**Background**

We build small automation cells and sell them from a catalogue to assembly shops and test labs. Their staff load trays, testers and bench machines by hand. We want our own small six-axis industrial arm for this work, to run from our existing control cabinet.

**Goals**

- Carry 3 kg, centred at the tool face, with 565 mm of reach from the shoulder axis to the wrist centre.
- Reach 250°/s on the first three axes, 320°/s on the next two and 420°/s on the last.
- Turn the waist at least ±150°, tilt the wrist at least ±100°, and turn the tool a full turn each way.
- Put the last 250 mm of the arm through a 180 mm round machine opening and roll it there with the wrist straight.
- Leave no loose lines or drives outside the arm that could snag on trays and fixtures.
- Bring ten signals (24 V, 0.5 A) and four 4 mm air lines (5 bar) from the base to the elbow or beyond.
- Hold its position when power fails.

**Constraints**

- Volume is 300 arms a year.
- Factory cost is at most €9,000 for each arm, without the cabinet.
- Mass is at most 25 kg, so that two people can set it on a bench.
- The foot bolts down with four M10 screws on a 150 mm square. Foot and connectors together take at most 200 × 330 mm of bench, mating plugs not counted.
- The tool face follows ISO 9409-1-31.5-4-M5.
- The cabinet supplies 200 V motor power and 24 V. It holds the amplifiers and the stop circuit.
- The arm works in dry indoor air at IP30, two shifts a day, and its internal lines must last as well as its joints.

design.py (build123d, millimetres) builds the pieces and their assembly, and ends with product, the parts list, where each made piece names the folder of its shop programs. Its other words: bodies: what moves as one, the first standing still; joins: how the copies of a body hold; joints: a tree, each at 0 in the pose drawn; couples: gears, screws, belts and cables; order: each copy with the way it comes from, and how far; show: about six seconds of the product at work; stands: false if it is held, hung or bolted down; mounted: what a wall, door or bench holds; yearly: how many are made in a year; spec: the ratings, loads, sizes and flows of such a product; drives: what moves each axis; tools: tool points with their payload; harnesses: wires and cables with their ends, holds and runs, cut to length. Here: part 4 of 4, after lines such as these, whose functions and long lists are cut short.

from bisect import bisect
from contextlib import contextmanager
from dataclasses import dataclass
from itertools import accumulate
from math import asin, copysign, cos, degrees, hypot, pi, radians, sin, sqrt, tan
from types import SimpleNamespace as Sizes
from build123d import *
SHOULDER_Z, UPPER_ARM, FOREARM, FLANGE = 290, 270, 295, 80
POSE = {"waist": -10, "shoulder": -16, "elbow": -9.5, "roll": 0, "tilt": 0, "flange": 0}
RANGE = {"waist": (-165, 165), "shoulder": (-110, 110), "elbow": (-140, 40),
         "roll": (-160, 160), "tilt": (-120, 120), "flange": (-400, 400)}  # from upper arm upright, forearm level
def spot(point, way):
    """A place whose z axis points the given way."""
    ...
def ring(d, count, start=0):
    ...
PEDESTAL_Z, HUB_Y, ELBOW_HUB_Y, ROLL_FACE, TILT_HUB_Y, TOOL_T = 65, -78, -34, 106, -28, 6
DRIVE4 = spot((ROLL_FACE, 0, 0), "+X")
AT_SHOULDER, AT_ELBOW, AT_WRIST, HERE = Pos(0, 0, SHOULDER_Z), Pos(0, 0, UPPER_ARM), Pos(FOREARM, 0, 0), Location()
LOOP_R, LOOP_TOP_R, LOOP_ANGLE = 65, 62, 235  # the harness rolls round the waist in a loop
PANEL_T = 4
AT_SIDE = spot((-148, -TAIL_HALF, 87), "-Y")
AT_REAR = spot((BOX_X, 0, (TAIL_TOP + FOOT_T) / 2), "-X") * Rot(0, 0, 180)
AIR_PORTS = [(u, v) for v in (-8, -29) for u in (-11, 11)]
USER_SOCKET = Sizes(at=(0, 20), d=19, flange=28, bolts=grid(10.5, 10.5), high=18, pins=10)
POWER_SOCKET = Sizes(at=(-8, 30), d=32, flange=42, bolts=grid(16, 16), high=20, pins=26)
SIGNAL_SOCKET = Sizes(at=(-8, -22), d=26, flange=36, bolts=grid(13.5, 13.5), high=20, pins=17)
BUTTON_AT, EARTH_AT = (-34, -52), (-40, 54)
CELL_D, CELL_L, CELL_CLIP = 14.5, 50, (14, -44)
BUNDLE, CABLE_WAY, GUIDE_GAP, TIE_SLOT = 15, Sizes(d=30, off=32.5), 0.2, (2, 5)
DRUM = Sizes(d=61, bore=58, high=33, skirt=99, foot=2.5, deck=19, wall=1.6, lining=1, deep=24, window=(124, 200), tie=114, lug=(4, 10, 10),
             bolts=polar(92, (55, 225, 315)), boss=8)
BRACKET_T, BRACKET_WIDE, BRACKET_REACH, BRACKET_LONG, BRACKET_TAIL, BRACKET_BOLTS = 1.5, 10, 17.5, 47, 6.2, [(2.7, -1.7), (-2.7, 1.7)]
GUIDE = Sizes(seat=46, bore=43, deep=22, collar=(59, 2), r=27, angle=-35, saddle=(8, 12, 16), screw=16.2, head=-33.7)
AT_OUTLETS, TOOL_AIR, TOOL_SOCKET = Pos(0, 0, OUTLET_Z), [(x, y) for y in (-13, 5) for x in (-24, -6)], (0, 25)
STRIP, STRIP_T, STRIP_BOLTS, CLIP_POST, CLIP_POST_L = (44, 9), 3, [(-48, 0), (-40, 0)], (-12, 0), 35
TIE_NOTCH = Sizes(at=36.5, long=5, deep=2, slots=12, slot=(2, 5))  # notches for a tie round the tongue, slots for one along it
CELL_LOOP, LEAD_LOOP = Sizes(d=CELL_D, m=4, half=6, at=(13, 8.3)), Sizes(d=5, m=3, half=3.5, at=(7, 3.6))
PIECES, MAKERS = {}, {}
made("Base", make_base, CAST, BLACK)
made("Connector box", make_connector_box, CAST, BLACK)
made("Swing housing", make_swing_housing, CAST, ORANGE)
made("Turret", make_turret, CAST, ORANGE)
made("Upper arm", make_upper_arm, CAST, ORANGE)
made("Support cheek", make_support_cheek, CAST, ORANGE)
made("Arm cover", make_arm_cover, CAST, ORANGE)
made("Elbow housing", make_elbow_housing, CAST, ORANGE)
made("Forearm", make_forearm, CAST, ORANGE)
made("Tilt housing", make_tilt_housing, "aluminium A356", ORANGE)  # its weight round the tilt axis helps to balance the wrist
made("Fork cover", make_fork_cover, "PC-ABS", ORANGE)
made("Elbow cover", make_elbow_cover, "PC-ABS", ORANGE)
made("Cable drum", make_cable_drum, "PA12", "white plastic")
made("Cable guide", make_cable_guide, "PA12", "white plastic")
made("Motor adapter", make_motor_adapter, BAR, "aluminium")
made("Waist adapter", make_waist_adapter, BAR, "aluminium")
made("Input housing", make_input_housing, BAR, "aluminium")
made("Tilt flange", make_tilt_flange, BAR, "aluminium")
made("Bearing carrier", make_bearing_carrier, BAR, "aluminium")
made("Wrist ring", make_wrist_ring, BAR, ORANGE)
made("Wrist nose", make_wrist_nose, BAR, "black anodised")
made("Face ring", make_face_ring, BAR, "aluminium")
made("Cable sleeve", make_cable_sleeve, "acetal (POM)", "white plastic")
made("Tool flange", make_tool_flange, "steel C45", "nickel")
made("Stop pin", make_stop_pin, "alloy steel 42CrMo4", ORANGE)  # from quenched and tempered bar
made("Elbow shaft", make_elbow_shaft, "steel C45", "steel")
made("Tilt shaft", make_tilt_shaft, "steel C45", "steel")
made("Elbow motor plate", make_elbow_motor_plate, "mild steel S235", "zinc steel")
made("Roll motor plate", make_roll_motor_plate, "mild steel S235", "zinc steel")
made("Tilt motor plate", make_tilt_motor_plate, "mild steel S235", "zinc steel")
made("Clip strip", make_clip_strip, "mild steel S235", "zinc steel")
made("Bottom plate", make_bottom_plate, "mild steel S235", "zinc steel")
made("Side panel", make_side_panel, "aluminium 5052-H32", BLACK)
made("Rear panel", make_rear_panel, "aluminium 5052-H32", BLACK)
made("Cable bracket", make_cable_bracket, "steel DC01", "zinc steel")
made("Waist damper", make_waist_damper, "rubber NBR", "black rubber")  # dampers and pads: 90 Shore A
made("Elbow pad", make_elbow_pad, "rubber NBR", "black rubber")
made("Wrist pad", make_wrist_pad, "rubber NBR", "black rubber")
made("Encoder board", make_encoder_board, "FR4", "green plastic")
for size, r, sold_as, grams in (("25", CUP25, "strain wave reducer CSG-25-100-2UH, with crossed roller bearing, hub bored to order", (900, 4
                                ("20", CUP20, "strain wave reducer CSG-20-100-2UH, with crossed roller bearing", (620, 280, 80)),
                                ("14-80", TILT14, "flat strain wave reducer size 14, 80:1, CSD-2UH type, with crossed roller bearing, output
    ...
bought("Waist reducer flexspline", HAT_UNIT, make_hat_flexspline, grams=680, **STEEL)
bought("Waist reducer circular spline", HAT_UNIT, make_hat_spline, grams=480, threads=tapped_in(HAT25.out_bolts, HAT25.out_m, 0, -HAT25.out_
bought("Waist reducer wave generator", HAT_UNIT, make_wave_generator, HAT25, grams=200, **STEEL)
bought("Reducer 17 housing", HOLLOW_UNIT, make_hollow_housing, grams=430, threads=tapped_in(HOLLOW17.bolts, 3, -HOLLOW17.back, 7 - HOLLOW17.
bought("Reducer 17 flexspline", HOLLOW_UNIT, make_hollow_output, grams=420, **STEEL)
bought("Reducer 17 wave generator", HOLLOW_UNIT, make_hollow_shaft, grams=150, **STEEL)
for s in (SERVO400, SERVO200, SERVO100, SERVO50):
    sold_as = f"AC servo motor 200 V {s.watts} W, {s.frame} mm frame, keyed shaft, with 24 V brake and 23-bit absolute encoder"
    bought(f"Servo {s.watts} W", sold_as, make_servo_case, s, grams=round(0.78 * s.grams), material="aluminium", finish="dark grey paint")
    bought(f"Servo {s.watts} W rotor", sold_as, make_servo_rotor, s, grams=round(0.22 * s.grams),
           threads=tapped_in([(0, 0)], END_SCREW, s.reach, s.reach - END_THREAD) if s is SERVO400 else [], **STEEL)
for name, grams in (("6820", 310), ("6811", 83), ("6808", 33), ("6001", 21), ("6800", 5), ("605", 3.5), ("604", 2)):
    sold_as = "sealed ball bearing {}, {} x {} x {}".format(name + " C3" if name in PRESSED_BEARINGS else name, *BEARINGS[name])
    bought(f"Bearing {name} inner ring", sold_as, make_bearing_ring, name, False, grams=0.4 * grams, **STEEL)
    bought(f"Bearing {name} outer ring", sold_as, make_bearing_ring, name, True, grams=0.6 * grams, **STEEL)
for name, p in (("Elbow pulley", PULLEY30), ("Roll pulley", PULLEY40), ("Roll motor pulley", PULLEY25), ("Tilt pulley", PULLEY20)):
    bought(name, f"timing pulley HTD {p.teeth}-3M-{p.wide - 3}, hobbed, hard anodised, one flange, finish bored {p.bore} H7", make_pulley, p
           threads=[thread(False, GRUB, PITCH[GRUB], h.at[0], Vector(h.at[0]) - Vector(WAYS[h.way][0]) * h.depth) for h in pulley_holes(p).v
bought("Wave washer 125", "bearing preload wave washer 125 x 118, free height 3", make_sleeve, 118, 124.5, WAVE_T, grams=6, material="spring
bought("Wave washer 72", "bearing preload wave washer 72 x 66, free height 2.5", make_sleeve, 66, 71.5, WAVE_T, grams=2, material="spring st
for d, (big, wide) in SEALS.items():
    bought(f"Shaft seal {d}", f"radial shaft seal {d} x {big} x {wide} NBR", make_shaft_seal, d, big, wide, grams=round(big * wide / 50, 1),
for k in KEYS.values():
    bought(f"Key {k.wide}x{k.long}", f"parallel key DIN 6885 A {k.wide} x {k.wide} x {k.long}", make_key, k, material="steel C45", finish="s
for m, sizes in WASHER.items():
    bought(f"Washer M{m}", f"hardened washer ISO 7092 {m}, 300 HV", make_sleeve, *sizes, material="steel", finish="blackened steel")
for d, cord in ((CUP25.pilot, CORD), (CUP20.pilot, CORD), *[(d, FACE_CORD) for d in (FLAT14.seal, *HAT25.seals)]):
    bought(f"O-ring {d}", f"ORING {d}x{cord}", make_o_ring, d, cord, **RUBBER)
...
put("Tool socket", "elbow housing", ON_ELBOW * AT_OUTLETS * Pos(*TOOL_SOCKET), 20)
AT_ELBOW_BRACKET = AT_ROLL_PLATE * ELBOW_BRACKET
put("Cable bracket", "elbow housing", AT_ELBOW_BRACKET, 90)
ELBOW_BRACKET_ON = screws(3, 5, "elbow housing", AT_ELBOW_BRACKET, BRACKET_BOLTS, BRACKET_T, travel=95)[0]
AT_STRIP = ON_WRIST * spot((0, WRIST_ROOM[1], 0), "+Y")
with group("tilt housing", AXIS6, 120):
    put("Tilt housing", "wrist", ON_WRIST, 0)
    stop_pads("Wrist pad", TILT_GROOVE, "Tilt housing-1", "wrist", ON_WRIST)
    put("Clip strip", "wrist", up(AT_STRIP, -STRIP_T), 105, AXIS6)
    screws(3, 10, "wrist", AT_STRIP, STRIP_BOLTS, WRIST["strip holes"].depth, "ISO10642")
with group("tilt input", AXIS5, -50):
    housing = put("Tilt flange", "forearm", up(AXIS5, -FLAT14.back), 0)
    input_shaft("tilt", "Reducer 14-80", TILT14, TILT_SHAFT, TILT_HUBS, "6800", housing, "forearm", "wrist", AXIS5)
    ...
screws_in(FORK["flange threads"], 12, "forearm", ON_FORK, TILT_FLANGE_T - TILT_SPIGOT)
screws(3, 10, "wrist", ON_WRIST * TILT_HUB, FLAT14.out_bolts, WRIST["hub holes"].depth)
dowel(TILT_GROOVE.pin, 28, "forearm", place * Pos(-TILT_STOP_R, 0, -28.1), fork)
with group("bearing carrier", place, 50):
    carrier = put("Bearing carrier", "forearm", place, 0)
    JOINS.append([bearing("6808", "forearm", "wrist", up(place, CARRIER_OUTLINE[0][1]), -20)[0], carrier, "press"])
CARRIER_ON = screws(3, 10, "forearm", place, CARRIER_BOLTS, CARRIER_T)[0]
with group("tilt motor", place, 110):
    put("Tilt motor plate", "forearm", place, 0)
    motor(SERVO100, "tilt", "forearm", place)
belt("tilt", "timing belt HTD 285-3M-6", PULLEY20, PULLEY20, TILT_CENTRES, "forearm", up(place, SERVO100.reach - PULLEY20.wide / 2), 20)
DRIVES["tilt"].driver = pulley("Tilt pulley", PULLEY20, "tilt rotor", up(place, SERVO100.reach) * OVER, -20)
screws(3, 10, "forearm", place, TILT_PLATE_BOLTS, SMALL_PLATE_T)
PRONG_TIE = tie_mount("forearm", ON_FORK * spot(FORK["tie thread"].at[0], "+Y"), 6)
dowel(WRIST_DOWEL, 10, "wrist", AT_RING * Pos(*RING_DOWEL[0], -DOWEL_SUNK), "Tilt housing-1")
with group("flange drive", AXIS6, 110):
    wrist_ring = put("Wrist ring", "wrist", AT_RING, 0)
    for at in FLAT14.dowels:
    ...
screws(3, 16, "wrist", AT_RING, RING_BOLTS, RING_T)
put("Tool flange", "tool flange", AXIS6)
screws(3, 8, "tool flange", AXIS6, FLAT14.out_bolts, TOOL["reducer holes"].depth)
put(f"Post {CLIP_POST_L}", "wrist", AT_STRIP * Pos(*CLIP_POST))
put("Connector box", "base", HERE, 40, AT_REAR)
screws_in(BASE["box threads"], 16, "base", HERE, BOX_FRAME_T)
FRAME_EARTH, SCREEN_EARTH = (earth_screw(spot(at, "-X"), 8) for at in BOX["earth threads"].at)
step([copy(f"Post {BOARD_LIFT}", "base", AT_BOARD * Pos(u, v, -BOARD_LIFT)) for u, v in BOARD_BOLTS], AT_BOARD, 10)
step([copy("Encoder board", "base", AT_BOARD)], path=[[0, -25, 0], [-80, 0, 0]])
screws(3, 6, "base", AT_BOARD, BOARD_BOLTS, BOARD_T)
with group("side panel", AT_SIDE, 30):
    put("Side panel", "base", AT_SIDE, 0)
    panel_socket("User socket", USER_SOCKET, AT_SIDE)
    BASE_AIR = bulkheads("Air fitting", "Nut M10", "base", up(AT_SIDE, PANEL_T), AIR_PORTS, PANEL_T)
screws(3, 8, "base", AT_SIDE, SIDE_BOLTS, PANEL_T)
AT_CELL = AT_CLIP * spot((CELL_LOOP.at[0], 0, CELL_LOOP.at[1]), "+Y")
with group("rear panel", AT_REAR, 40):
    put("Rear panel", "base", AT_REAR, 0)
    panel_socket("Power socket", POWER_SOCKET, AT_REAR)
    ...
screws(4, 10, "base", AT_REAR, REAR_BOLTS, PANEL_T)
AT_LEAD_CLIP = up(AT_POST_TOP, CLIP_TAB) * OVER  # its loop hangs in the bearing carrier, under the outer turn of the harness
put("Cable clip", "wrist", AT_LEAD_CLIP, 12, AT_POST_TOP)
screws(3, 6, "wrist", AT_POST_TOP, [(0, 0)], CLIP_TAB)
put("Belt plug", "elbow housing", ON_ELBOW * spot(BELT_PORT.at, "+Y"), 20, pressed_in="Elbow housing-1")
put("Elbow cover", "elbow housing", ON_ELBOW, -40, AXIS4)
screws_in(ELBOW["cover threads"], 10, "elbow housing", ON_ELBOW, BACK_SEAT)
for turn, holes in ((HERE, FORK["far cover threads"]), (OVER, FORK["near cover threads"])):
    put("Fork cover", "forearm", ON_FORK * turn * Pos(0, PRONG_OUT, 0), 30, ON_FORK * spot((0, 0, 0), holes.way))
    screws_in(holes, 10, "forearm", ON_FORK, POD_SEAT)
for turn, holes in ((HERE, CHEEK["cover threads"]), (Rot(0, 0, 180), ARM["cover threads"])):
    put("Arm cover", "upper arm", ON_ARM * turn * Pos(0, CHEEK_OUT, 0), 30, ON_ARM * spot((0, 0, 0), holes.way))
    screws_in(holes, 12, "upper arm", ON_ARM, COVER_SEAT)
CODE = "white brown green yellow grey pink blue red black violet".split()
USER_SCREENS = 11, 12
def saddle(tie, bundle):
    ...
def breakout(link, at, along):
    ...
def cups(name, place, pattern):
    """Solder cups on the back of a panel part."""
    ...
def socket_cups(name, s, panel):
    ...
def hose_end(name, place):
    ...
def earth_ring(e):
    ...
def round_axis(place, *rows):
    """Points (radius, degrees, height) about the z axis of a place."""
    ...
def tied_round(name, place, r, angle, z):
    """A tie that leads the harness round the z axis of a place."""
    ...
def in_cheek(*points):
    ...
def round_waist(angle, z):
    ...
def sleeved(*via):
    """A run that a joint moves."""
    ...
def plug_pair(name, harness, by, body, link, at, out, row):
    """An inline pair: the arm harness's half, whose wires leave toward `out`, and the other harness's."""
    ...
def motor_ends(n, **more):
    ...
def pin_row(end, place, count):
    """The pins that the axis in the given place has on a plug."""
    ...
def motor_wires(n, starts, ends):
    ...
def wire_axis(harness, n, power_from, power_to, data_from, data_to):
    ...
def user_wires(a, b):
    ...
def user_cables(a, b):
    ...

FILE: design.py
PLUGS = {name: plug_pair(name, *pair) for name, pair in {
    "power 1-4": ("Power tail", "Micro-Fit 2x8", "base", HERE, (-132, 8, 100), (0, 0, -1), (0, 1, 0)),
    "power 5-6": ("Power tail", "Micro-Fit 2x4", "base", HERE, (-132, -15, 100), (0, 0, -1), (0, 1, 0)),
    "user": ("User tail", "DF11 12", "base", HERE, (-134, -34, 104), (0, 0, -1), (0, 1, 0)),
    "wrist power": ("Wrist", "Micro-Fit 2x6", "elbow housing", ON_ELBOW, (-47, 6, 14), (0, -1, 0), (0, 0, 1)),
    "wrist data": ("Wrist", "DF11 14", "elbow housing", ON_ELBOW, (-58, 6, 14), (0, -1, 0), (0, 0, 1)),
    "tool": ("Tool tail", "DF11 12", "elbow housing", ON_ELBOW, (-52, 0, 30), (0, -1, 0), (1, 0, 0))}.items()}
WRAP_R, WRAP_Z = (DRUM.d + BUNDLE) / 2, DRUM.deck + BUNDLE / 2 + 0.5
ROLL_COIL = [(12, 240, 26), *[(25, 180 - 60 * k, 33 + 2.8 * k) for k in range(8)]]  # a turn and a half in the forearm, which opens and closes with the roll
TILT_COIL = [(28 - k, 60 * k - 100, CLIP_POST_L + 7 - k) for k in range(11)]  # a clock spring of a turn and three quarters round the tilt axis
ARM_HARNESS = {
    "name": "Arm", "after": WAIST_BUILT, "wires": [], "cables": user_cables("user", "tool"),
    "ends": {**{name: pair[0] for name, pair in PLUGS.items()},
             **{name: {"board": "Encoder board-1", "ref": ref, "after": "Encoder board-1"} for name, ref in (("data 1-4", "J2"), ("data 5-6", "J5"), ("brakes", "J4"))},
             **motor_ends(1), **motor_ends(2, after="@shoulder motor"), **motor_ends(3, after=ARM_TIE.screw), **motor_ends(4, after=ELBOW_BRACKET_ON)},
    "holds": {
        "box": breakout(HERE, (-104, -6, 56), (1, -0.4, -0.5)),
        "floor": {**saddle(LOOP_TIE, 17), "after": "@waist"}, "swing": saddle(SWING_TIE, 17),
        "neck": breakout(ON_TURRET, (-47, 0, 214), (0.25, 0.1, 1)),
        "split 1": breakout(ON_TURRET, (-44, 2, 172), (0.5, 0.5, 0.7)),
        "split 2": breakout(ON_TURRET, (0, 38, 254), (0, 1, 0)),
        "trunnion": {"tie": "Cable drum-1", "after": DRUM_ON, "at": point(ON_DRUM, -WRAP_R - 0.3, 1, 5), "along": way(ON_DRUM, 0, 0.4, 1)},
        "drum": {**tied_round("Cable drum-1", ON_DRUM, WRAP_R + 1, DRUM.tie, WRAP_Z), "after": DRUM_ON},
        "cheek": {**saddle(ARM_TIE, BUNDLE), "after": ARM_TIE.screw},
        "split 3": breakout(ON_ARM, (0, 58, 118), (0.2, -1, 0.5)),
        "guide": {**tied_round("Cable guide-1", ON_GUIDE, GUIDE.r, GUIDE.angle, GUIDE.saddle[2] + BUNDLE / 2), "after": ARM_TIE.screw},
        "elbow": {"tie": "Cable bracket-1", "after": ELBOW_BRACKET_ON, "at": point(AT_ELBOW_BRACKET, BRACKET_REACH + 7, 0, TIE_NOTCH.at), "along": way(AT_ELBOW_BRACKET, 0, 1, 0)},
        "split 4": breakout(ON_ELBOW, (-18, -12, -1), (-1, -0.5, 0.1))},
    "runs": [
        ["power 1-4", 62, "box"], ["power 5-6", 60, "box"], ["data 1-4", 100, "box"], ["data 5-6", 112, "box"], ["brakes", 70, "box"], ["user", 75, "box"],
        *[[f"air in {k}", length, "box"] for k, length in enumerate((85, 68, 80, 63), 1)],
        sleeved("box", 90, "floor"),
        sleeved("floor", 400, *[round_waist(LOOP_ANGLE + a, z) for a, z in ((40, 35), (80, 35), (120, 54), (137, 99), (120, 144), (80, 163), (35, 163))], "swing"),
        ["swing", 65, "split 1"], ["swing", 95, point(ON_TURRET, -58, -10, 180), "neck"],
        ["neck", 80, "split 2"], sleeved("neck", 126, point(ON_TURRET, -44, 4, 258), point(ON_TURRET, -40, 36, 291), "trunnion"), sleeved("trunnion", 52, "drum"),
        sleeved("drum", 385, *round_axis(ON_DRUM, *[(WRAP_R + 3, a, WRAP_Z) for a in (80, 40, 0)]),
                *in_cheek((33, 89, 45), (32, 89, 110), (30, 89, 170), (0, 88, 203), (-30, 85, 172)), "cheek"),
        ["cheek", 75, *in_cheek((-26, 72, 104), (-8, 66, 100)), "split 3"],
        sleeved("cheek", 337, *in_cheek((-33, 78, 112), (0, 74, 80), (34, 72, 114), (30, 72, 180), (25, 76, 235), (29, 81, 270)), "guide"),
        sleeved("guide", 100, point(ON_ELBOW, 0, 78, 23), point(ON_ELBOW, -13, 66, 11), point(ON_ELBOW, -10, 50, -2), "elbow"),
        *[["elbow", length, f"air out {k}"] for k, length in enumerate((68, 60, 58, 50), 1)],
        ["elbow", 45, "split 4"], ["split 4", 50, "wrist power"], ["split 4", 62, "wrist data"], ["split 4", 62, "tool"],
        *[[f"split {n}", length, f"{kind} {n}"] for n, pair in enumerate(((28, 32), (28, 33), (22, 28), (45, 52)), 1) for kind, length in zip(("motor", "encoder"), pair)]],
}
WRIST_HARNESS = {
    "name": "Wrist", "after": CARRIER_ON, "wires": [], "cables": [],
    "ends": {"wrist power": PLUGS["wrist power"][1], "wrist data": PLUGS["wrist data"][1], **motor_ends(5, after=PRONG_TIE.screw), **motor_ends(6, after=f"Post {CLIP_POST_L}-1")},
    "holds": {
        "bracket": {"tie": "Cable bracket-1", "at": point(AT_ELBOW_BRACKET, BRACKET_REACH - BRACKET_T - 3.5, 0, TIE_NOTCH.at), "along": way(AT_ELBOW_BRACKET)},
        "split 5": breakout(ON_FORK, (235, 47, -2), (-1, 0, 0.15)),
        "prong": {**saddle(PRONG_TIE, 7.5), "after": PRONG_TIE.screw},
        "wrist": {"by": "Cable clip-1", "after": "Cable clip-1", "at": point(AT_LEAD_CLIP, LEAD_LOOP.at[0], 0, LEAD_LOOP.at[1]), "along": way(AT_LEAD_CLIP, 0, 1, 0)}},
    "runs": [
        ["wrist power", 60, "bracket"], ["wrist data", 72, "bracket"],
        sleeved("bracket", 440, point(ON_ELBOW, 48, 0, 0), point(ON_FORK, 114, 0, 0), *round_axis(ON_FORK * DRIVE4, *ROLL_COIL),
                point(ON_FORK, 168, 30, 25), point(ON_FORK, 188, 50, 25), "prong"),
        ["prong", 76, point(ON_FORK, 254, 56, 5), "split 5"],
        sleeved("prong", 280, *round_axis(AT_STRIP, *TILT_COIL), "wrist"),
        ["wrist", 52, point(ON_WRIST, -7, 54, 14), "motor 6"], ["wrist", 52, point(ON_WRIST, -7, 54, 17), "encoder 6"],
        ["split 5", 23, "motor 5"], ["split 5", 28, "encoder 5"]],
}
for k, (lower, upper, a, b) in enumerate(zip(BASE_AIR, ELBOW_AIR, AIR_PORTS, TOOL_AIR), 1):
    ARM_HARNESS["ends"][f"air in {k}"] = {**hose_end(lower, AT_SIDE * Pos(*a, PANEL_T)), "after": "@side panel"}
    ARM_HARNESS["ends"][f"air out {k}"] = {**hose_end(upper, ON_ELBOW * AT_OUTLETS * Pos(*b)), "after": upper}
    ARM_HARNESS["cables"].append({"kind": "PU hose 4x2", "d": 4, "from": f"air in {k}", "to": f"air out {k}"})
POWER_LINES = []
for n in range(1, 7):
    axes, seat = ("1-4", n - 1) if n <= 4 else ("5-6", n - 5)
    power, data = pin_row(f"motor {n}", 0, 6), pin_row(f"encoder {n}", 0, 7)
    if n > 4:
        parted = pin_row("wrist power", seat, 6), pin_row("wrist data", seat, 7)
        wire_axis(WRIST_HARNESS, n, parted[0], power, parted[1], data)
        power, data = parted
    feed = pin_row(f"power {axes}", seat, 4)
    POWER_LINES += motor_wires(n, feed, power)
    wire_axis(ARM_HARNESS, n, feed + pin_row("brakes", n - 1, 2), power, pin_row(f"data {axes}", seat, 7), data)
SIGNALS = [("GND", "black", 1.1), ("+24V", "red", 2.1), *[(f"{line}{n}", colour, 0.03) for n in range(1, 7) for line, colour in (("A", "blue"), ("B", "violet"))],
           ("BRAKE_IN", "yellow", 1.9), ("GND", "brown", 1.1), ("VBAT", "orange", 0.001)]
DATA_PINS = range(3, 15)
HARNESSES = [
    ARM_HARNESS, WRIST_HARNESS,
    {"name": "Tool tail", "after": ELBOW_BRACKET_ON, "runs": [["socket", 75, "tool"]], "wires": user_wires("socket", "tool"),
     "ends": {"socket": {"on": "Tool socket-1", "by": "lead", "at": point(ON_ELBOW * AT_OUTLETS, *TOOL_SOCKET, -FITTING_DEEP), "out": way(ON_ELBOW, 0, 0, -1)},
              "tool": {**PLUGS["tool"][1], "fitted_in_place": True}}},
    {"name": "User tail", "after": "User socket-1", "runs": [["socket", 55, "user"], ["user", 75, "screen earth"]],
     "wires": user_wires("socket", "user")[:len(CODE)] + [["SCREEN", f"user.{pin}", "screen earth.1", "AWG22 PTFE black"] for pin in USER_SCREENS],
     "ends": {"socket": socket_cups("User socket", USER_SOCKET, AT_SIDE), "user": PLUGS["user"][1], "screen earth": earth_ring(SCREEN_EARTH)}},
    {"name": "Power tail", "after": PANEL_EARTH.copy,
     "ends": {"socket": socket_cups("Power socket", POWER_SOCKET, AT_REAR), "power 1-4": PLUGS["power 1-4"][1], "power 5-6": PLUGS["power 5-6"][1],
              "panel earth": earth_ring(PANEL_EARTH), "frame earth": earth_ring(FRAME_EARTH)},
     "runs": [["socket", 75, [-148, 8, 138], "power 1-4"], ["socket", 80, [-148, -10, 138], "power 5-6"], ["socket", 46, "panel earth"], ["socket", 145, [-150, 20, 148], [-130, 0, 146], "frame earth"]],
     "wires": [*[[net, f"socket.{pin}", a, size, amps] for pin, (net, a, _, size, amps) in enumerate(POWER_LINES, 1)],
               *[["PE", f"socket.{pin}", f"{name} earth.1", "0.75 mm2 green-yellow"] for pin, name in ((25, "panel"), (26, "frame"))]]},
    {"name": "Signal tail", "after": "Encoder board-1",
     "ends": {"board": {"board": "Encoder board-1", "ref": "J1"}, "socket": socket_cups("Signal socket", SIGNAL_SOCKET, AT_REAR),
              "button": cups("Brake release button-1", AT_REAR * Pos(*BUTTON_AT, PANEL_T - FITTING_DEEP), ring(5, 2))},
     "runs": [["board", 105, "socket"], ["board", 115, "button"]],
     "wires": [*[[net, f"board.{pin}", f"socket.{pin}", f"AWG24 PTFE {colour}", amps] for pin, (net, colour, amps) in enumerate(SIGNALS, 1) if pin not in DATA_PINS],
               ["+24V", "board.20", "button.1", "AWG24 PTFE red", 1.9], ["BRAKE", "board.19", "button.2", "AWG24 PTFE grey", 1.9]],
     "cables": [{"kind": "2x0.09 twisted pair", "d": 1.6, "from": "board", "to": "socket",
                 "cores": [[SIGNALS[pin - 1][0], str(pin), str(pin), *SIGNALS[pin - 1][1:]] for pin in (first, first + 1)]} for first in DATA_PINS[::2]]},
    {"name": "Cell", "after": "Encoder board-1",
     "ends": {"board": {"board": "Encoder board-1", "ref": "J3"}, "cell": {"on": "Backup cell-1", "by": "lead", "at": point(AT_CELL, 0, 0, CELL_L / 2), "out": way(AT_CELL)}},
     "runs": [["board", 110, "cell"]],
     "wires": [["CELL", "board.1", "cell.1", "AWG26 red", 0.001], ["GND", "board.2", "cell.2", "AWG26 black", 0.001]]},
]

if __name__ == "__main__":
    piece = {name: maker() for name, maker in MAKERS.items()}
    assembly = Compound(children=[
        PLACES["Base"][0] * piece["Base"],  # Base-1
        PLACES["Connector box"][0] * piece["Connector box"],  # Connector box-1
        PLACES["Swing housing"][0] * piece["Swing housing"],  # Swing housing-1
        PLACES["Turret"][0] * piece["Turret"],  # Turret-1
        PLACES["Upper arm"][0] * piece["Upper arm"],  # Upper arm-1
        PLACES["Support cheek"][0] * piece["Support cheek"],  # Support cheek-1
        *[at * piece["Arm cover"] for at in PLACES["Arm cover"]],  # Arm cover
        PLACES["Elbow housing"][0] * piece["Elbow housing"],  # Elbow housing-1
        PLACES["Forearm"][0] * piece["Forearm"],  # Forearm-1
        PLACES["Tilt housing"][0] * piece["Tilt housing"],  # Tilt housing-1
        *[at * piece["Fork cover"] for at in PLACES["Fork cover"]],  # Fork cover
        PLACES["Elbow cover"][0] * piece["Elbow cover"],  # Elbow cover-1
        PLACES["Cable drum"][0] * piece["Cable drum"],  # Cable drum-1
        PLACES["Cable guide"][0] * piece["Cable guide"],  # Cable guide-1
        PLACES["Motor adapter"][0] * piece["Motor adapter"],  # Motor adapter-1
        PLACES["Waist adapter"][0] * piece["Waist adapter"],  # Waist adapter-1
        PLACES["Input housing"][0] * piece["Input housing"],  # Input housing-1
        PLACES["Tilt flange"][0] * piece["Tilt flange"],  # Tilt flange-1
        PLACES["Bearing carrier"][0] * piece["Bearing carrier"],  # Bearing carrier-1
        PLACES["Wrist ring"][0] * piece["Wrist ring"],  # Wrist ring-1
        PLACES["Wrist nose"][0] * piece["Wrist nose"],  # Wrist nose-1
        PLACES["Face ring"][0] * piece["Face ring"],  # Face ring-1
        PLACES["Cable sleeve"][0] * piece["Cable sleeve"],  # Cable sleeve-1
        PLACES["Tool flange"][0] * piece["Tool flange"],  # Tool flange-1
        PLACES["Stop pin"][0] * piece["Stop pin"],  # Stop pin-1
        PLACES["Elbow shaft"][0] * piece["Elbow shaft"],  # Elbow shaft-1
        PLACES["Tilt shaft"][0] * piece["Tilt shaft"],  # Tilt shaft-1
        *[at * piece["Elbow pulley"] for at in PLACES["Elbow pulley"]],  # Elbow pulley
        PLACES["Roll pulley"][0] * piece["Roll pulley"],  # Roll pulley-1
        PLACES["Roll motor pulley"][0] * piece["Roll motor pulley"],  # Roll motor pulley-1
        *[at * piece["Tilt pulley"] for at in PLACES["Tilt pulley"]],  # Tilt pulley
        PLACES["Elbow motor plate"][0] * piece["Elbow motor plate"],  # Elbow motor plate-1
        PLACES["Roll motor plate"][0] * piece["Roll motor plate"],  # Roll motor plate-1
        PLACES["Tilt motor plate"][0] * piece["Tilt motor plate"],  # Tilt motor plate-1
        PLACES["Clip strip"][0] * piece["Clip strip"],  # Clip strip-1
        PLACES["Bottom plate"][0] * piece["Bottom plate"],  # Bottom plate-1
        PLACES["Side panel"][0] * piece["Side panel"],  # Side panel-1
        PLACES["Rear panel"][0] * piece["Rear panel"],  # Rear panel-1
        PLACES["Cable bracket"][0] * piece["Cable bracket"],  # Cable bracket-1
        PLACES["Waist damper"][0] * piece["Waist damper"],  # Waist damper-1
        *[at * piece["Elbow pad"] for at in PLACES["Elbow pad"]],  # Elbow pad
        *[at * piece["Wrist pad"] for at in PLACES["Wrist pad"]],  # Wrist pad
        PLACES["Encoder board"][0] * piece["Encoder board"],  # Encoder board-1
        PLACES["Reducer 25 housing"][0] * piece["Reducer 25 housing"],  # Reducer 25 housing-1
        PLACES["Reducer 25 flexspline"][0] * piece["Reducer 25 flexspline"],  # Reducer 25 flexspline-1
        PLACES["Reducer 25 wave generator"][0] * piece["Reducer 25 wave generator"],  # Reducer 25 wave generator-1
        PLACES["Reducer 20 housing"][0] * piece["Reducer 20 housing"],  # Reducer 20 housing-1
        PLACES["Reducer 20 flexspline"][0] * piece["Reducer 20 flexspline"],  # Reducer 20 flexspline-1
        PLACES["Reducer 20 wave generator"][0] * piece["Reducer 20 wave generator"],  # Reducer 20 wave generator-1
        PLACES["Reducer 14-80 housing"][0] * piece["Reducer 14-80 housing"],  # Reducer 14-80 housing-1
        PLACES["Reducer 14-80 flexspline"][0] * piece["Reducer 14-80 flexspline"],  # Reducer 14-80 flexspline-1
        PLACES["Reducer 14-80 wave generator"][0] * piece["Reducer 14-80 wave generator"],  # Reducer 14-80 wave generator-1
        PLACES["Reducer 14-50 housing"][0] * piece["Reducer 14-50 housing"],  # Reducer 14-50 housing-1
        PLACES["Reducer 14-50 flexspline"][0] * piece["Reducer 14-50 flexspline"],  # Reducer 14-50 flexspline-1
        PLACES["Reducer 14-50 wave generator"][0] * piece["Reducer 14-50 wave generator"],  # Reducer 14-50 wave generator-1
        PLACES["Waist reducer flexspline"][0] * piece["Waist reducer flexspline"],  # Waist reducer flexspline-1
        PLACES["Waist reducer circular spline"][0] * piece["Waist reducer circular spline"],  # Waist reducer circular spline-1
        PLACES["Waist reducer wave generator"][0] * piece["Waist reducer wave generator"],  # Waist reducer wave generator-1
        PLACES["Reducer 17 housing"][0] * piece["Reducer 17 housing"],  # Reducer 17 housing-1
        PLACES["Reducer 17 flexspline"][0] * piece["Reducer 17 flexspline"],  # Reducer 17 flexspline-1
        PLACES["Reducer 17 wave generator"][0] * piece["Reducer 17 wave generator"],  # Reducer 17 wave generator-1
        *[at * piece["Servo 400 W"] for at in PLACES["Servo 400 W"]],  # Servo 400 W
        *[at * piece["Servo 400 W rotor"] for at in PLACES["Servo 400 W rotor"]],  # Servo 400 W rotor
        PLACES["Servo 200 W"][0] * piece["Servo 200 W"],  # Servo 200 W-1
        PLACES["Servo 200 W rotor"][0] * piece["Servo 200 W rotor"],  # Servo 200 W rotor-1
        *[at * piece["Servo 100 W"] for at in PLACES["Servo 100 W"]],  # Servo 100 W
        *[at * piece["Servo 100 W rotor"] for at in PLACES["Servo 100 W rotor"]],  # Servo 100 W rotor
        PLACES["Servo 50 W"][0] * piece["Servo 50 W"],  # Servo 50 W-1
        PLACES["Servo 50 W rotor"][0] * piece["Servo 50 W rotor"],  # Servo 50 W rotor-1
        PLACES["Bearing 6820 inner ring"][0] * piece["Bearing 6820 inner ring"],  # Bearing 6820 inner ring-1
        PLACES["Bearing 6820 outer ring"][0] * piece["Bearing 6820 outer ring"],  # Bearing 6820 outer ring-1
        PLACES["Bearing 6811 inner ring"][0] * piece["Bearing 6811 inner ring"],  # Bearing 6811 inner ring-1
        PLACES["Bearing 6811 outer ring"][0] * piece["Bearing 6811 outer ring"],  # Bearing 6811 outer ring-1
        PLACES["Bearing 6808 inner ring"][0] * piece["Bearing 6808 inner ring"],  # Bearing 6808 inner ring-1
        PLACES["Bearing 6808 outer ring"][0] * piece["Bearing 6808 outer ring"],  # Bearing 6808 outer ring-1
        PLACES["Bearing 6001 inner ring"][0] * piece["Bearing 6001 inner ring"],  # Bearing 6001 inner ring-1
        PLACES["Bearing 6001 outer ring"][0] * piece["Bearing 6001 outer ring"],  # Bearing 6001 outer ring-1
        PLACES["Bearing 6800 inner ring"][0] * piece["Bearing 6800 inner ring"],  # Bearing 6800 inner ring-1
        PLACES["Bearing 6800 outer ring"][0] * piece["Bearing 6800 outer ring"],  # Bearing 6800 outer ring-1
        PLACES["Bearing 605 inner ring"][0] * piece["Bearing 605 inner ring"],  # Bearing 605 inner ring-1
        PLACES["Bearing 605 outer ring"][0] * piece["Bearing 605 outer ring"],  # Bearing 605 outer ring-1
        PLACES["Bearing 604 inner ring"][0] * piece["Bearing 604 inner ring"],  # Bearing 604 inner ring-1
        PLACES["Bearing 604 outer ring"][0] * piece["Bearing 604 outer ring"],  # Bearing 604 outer ring-1
        PLACES["Wave washer 125"][0] * piece["Wave washer 125"],  # Wave washer 125-1
        PLACES["Wave washer 72"][0] * piece["Wave washer 72"],  # Wave washer 72-1
        *[at * piece["Shaft seal 14"] for at in PLACES["Shaft seal 14"]],  # Shaft seal 14
        PLACES["Shaft seal 12"][0] * piece["Shaft seal 12"],  # Shaft seal 12-1
        PLACES["Shaft seal 10"][0] * piece["Shaft seal 10"],  # Shaft seal 10-1
        PLACES["Shaft seal 8"][0] * piece["Shaft seal 8"],  # Shaft seal 8-1
        *[at * piece["Key 5x12"] for at in PLACES["Key 5x12"]],  # Key 5x12
        *[at * piece["Key 4x10"] for at in PLACES["Key 4x10"]],  # Key 4x10
        *[at * piece["Key 3x6"] for at in PLACES["Key 3x6"]],  # Key 3x6
        *[at * piece["Washer M4"] for at in PLACES["Washer M4"]],  # Washer M4
        *[at * piece["Washer M6"] for at in PLACES["Washer M6"]],  # Washer M6
        *[at * piece["Washer M8"] for at in PLACES["Washer M8"]],  # Washer M8
        PLACES["O-ring 67"][0] * piece["O-ring 67"],  # O-ring 67-1
        PLACES["O-ring 56"][0] * piece["O-ring 56"],  # O-ring 56-1
        *[at * piece["O-ring 37"] for at in PLACES["O-ring 37"]],  # O-ring 37
        PLACES["O-ring 66"][0] * piece["O-ring 66"],  # O-ring 66-1
        PLACES["O-ring 92"][0] * piece["O-ring 92"],  # O-ring 92-1
        *[at * piece["Stop buffer"] for at in PLACES["Stop buffer"]],  # Stop buffer
        *[at * piece["Tie mount"] for at in PLACES["Tie mount"]],  # Tie mount
        PLACES["Glide film"][0] * piece["Glide film"],  # Glide film-1
        PLACES["Belt plug"][0] * piece["Belt plug"],  # Belt plug-1
        PLACES["Power socket"][0] * piece["Power socket"],  # Power socket-1
        PLACES["Signal socket"][0] * piece["Signal socket"],  # Signal socket-1
        PLACES["User socket"][0] * piece["User socket"],  # User socket-1
        *[at * piece["Air fitting"] for at in PLACES["Air fitting"]],  # Air fitting
        *[at * piece["Air port"] for at in PLACES["Air port"]],  # Air port
        PLACES["Tool socket"][0] * piece["Tool socket"],  # Tool socket-1
        PLACES["Brake release button"][0] * piece["Brake release button"],  # Brake release button-1
        *[at * piece["Nut M10"] for at in PLACES["Nut M10"]],  # Nut M10
        PLACES["Nut M12"][0] * piece["Nut M12"],  # Nut M12-1
        *[at * piece["Post 24"] for at in PLACES["Post 24"]],  # Post 24
        *[at * piece["Post 8"] for at in PLACES["Post 8"]],  # Post 8
        PLACES["Post 35"][0] * piece["Post 35"],  # Post 35-1
        PLACES["Backup cell"][0] * piece["Backup cell"],  # Backup cell-1
        PLACES["Cell clip"][0] * piece["Cell clip"],  # Cell clip-1
        PLACES["Cable clip"][0] * piece["Cable clip"],  # Cable clip-1
        PLACES["Shim ring"][0] * piece["Shim ring"],  # Shim ring-1
        *[at * piece["Serrated washer"] for at in PLACES["Serrated washer"]],  # Serrated washer
        *[at * piece["Screw M4x8"] for at in PLACES["Screw M4x8"]],  # Screw M4x8
        *[at * piece["Screw M4x16"] for at in PLACES["Screw M4x16"]],  # Screw M4x16
        *[at * piece["Dowel 4x16"] for at in PLACES["Dowel 4x16"]],  # Dowel 4x16
        *[at * piece["Screw M4x12"] for at in PLACES["Screw M4x12"]],  # Screw M4x12
        *[at * piece["Screw M4x45"] for at in PLACES["Screw M4x45"]],  # Screw M4x45
        *[at * piece["Screw M5x12"] for at in PLACES["Screw M5x12"]],  # Screw M5x12
        *[at * piece["Countersunk screw M4x10"] for at in PLACES["Countersunk screw M4x10"]],  # Countersunk screw M4x10
        *[at * piece["Screw M5x16"] for at in PLACES["Screw M5x16"]],  # Screw M5x16
        *[at * piece["Screw M3x8"] for at in PLACES["Screw M3x8"]],  # Screw M3x8
        *[at * piece["Screw M5x30"] for at in PLACES["Screw M5x30"]],  # Screw M5x30
        *[at * piece["Screw M8x20"] for at in PLACES["Screw M8x20"]],  # Screw M8x20
        *[at * piece["Set screw M3x4"] for at in PLACES["Set screw M3x4"]],  # Set screw M3x4
        *[at * piece["Screw M5x25"] for at in PLACES["Screw M5x25"]],  # Screw M5x25
        *[at * piece["Screw M4x10"] for at in PLACES["Screw M4x10"]],  # Screw M4x10
        PLACES["Elbow belt"][0] * piece["Elbow belt"],  # Elbow belt-1
        *[at * piece["Screw M6x16"] for at in PLACES["Screw M6x16"]],  # Screw M6x16
        *[at * piece["Screw M6x12"] for at in PLACES["Screw M6x12"]],  # Screw M6x12
        PLACES["Dowel 8x24"][0] * piece["Dowel 8x24"],  # Dowel 8x24-1
        *[at * piece["Screw M3x20"] for at in PLACES["Screw M3x20"]],  # Screw M3x20
        *[at * piece["Screw M3x25"] for at in PLACES["Screw M3x25"]],  # Screw M3x25
        *[at * piece["Screw M3x12"] for at in PLACES["Screw M3x12"]],  # Screw M3x12
        PLACES["Roll belt"][0] * piece["Roll belt"],  # Roll belt-1
        *[at * piece["Screw M3x5"] for at in PLACES["Screw M3x5"]],  # Screw M3x5
        *[at * piece["Countersunk screw M3x10"] for at in PLACES["Countersunk screw M3x10"]],  # Countersunk screw M3x10
        *[at * piece["Screw M3x10"] for at in PLACES["Screw M3x10"]],  # Screw M3x10
        PLACES["Dowel 4x28"][0] * piece["Dowel 4x28"],  # Dowel 4x28-1
        PLACES["Tilt belt"][0] * piece["Tilt belt"],  # Tilt belt-1
        *[at * piece["Screw M4x6"] for at in PLACES["Screw M4x6"]],  # Screw M4x6
        PLACES["Dowel 3x10"][0] * piece["Dowel 3x10"],  # Dowel 3x10-1
        *[at * piece["Dowel 3x36"] for at in PLACES["Dowel 3x36"]],  # Dowel 3x36
        *[at * piece["Screw M3x35"] for at in PLACES["Screw M3x35"]],  # Screw M3x35
        *[at * piece["Screw M3x16"] for at in PLACES["Screw M3x16"]],  # Screw M3x16
        *[at * piece["Screw M3x6"] for at in PLACES["Screw M3x6"]],  # Screw M3x6
    ])

# axis: its two links, its line, reducer ratio, rated and peak torque at the joint (N m), speed (degrees a second)
AXES = {"waist": ("base", "turret", ON_TURRET * spot((0, 0, PEDESTAL_Z), "+Z"), 101, 67, 157, 250),  # one more than its name, as the circular spline is the output
        "shoulder": ("turret", "upper arm", ON_ARM * spot((0, HUB_Y, 0), "+Y"), 100, 67, 157, 250),
        "elbow": ("upper arm", "elbow housing", AXIS3, 100, 40, 82, 250),
        "roll": ("elbow housing", "forearm", AXIS4, 50, 16, 34, 320),
        "tilt": ("forearm", "wrist", AXIS5, 80, 5.4, 16, 320),
        "flange": ("wrist", "tool flange", AXIS6, 50, 3.7, 12, 420)}
JOINTS, COUPLES = [], []
for axis, (fixed, moving, line, ratio, *_) in AXES.items():
    d = DRIVES[axis]
    hinge = {"type": "hinge", "axis": way(line)}
    JOINTS += [{"name": axis, "on": fixed, "moves": moving, "at": point(line), "range": [end - POSE[axis] for end in RANGE[axis]], **hinge},
               {"name": axis + " rotor", "on": d.carrier, "moves": axis + " rotor", "at": point(d.motor_at), **hinge}]
    belted = hasattr(d, "belt")
    COUPLES.append({"follows": axis + (" input" if belted else " rotor"), "drive": axis, "ratio": -ratio,
                    "between": [d.wave, d.output], "unit": True})
    if belted:
        JOINTS.append({"name": axis + " input", "on": fixed, "moves": axis + " input", "at": point(line), **hinge})
        COUPLES.append({"follows": axis + " rotor", "drive": axis + " input", "between": [d.driver, d.driven], "belt": d.belt})  # toothed: roll is exactly 40:25


def move(seconds, *angles):
    return {"move": {axis: angle - POSE[axis] for axis, angle in zip(POSE, angles)}, "seconds": seconds}


product = {
    "name": "Six-axis industrial arm, 3 kg",
    "yearly": 300,
    "pieces": PIECES,
    "bodies": BODIES,
    "joins": JOINS,
    "joints": JOINTS,
    "couples": COUPLES,
    "drives": [{"joint": axis, "by": [DRIVES[axis].case, DRIVES[axis].rotor], "rated": rated, "peak": peak, "speed": speed, "brake": True}
               for axis, (*_, rated, peak, speed) in AXES.items()],
    "tools": [{"on": "Tool flange-1", "at": point(ON_WRIST, FLANGE, 0, 0), "payload_kg": 3}],
    "harnesses": HARNESSES,
    "order": ORDER,
    "show": [move(1.2, -70, 20, 0, 0, 70, 0), move(0.6, -70, 45, 10, 0, 35, 0), move(0.6, -70, 15, -5, 0, 80, 0),
             move(1.2, 10, -20, -45, 120, -50, 180), move(1.2, 100, 20, 0, 0, 70, 360), move(0.6, 100, 45, 10, 0, 35, 360), move(1.4, *POSE.values())],
    "stands": False,
    "mounted": ["Base-1"],
    "spec": {"grams": 25000, "volts": 200, "ip": 30, "mates": [["Tool flange-1", "PCD 31.5"], ["Base-1", "holes 150"]]},
}
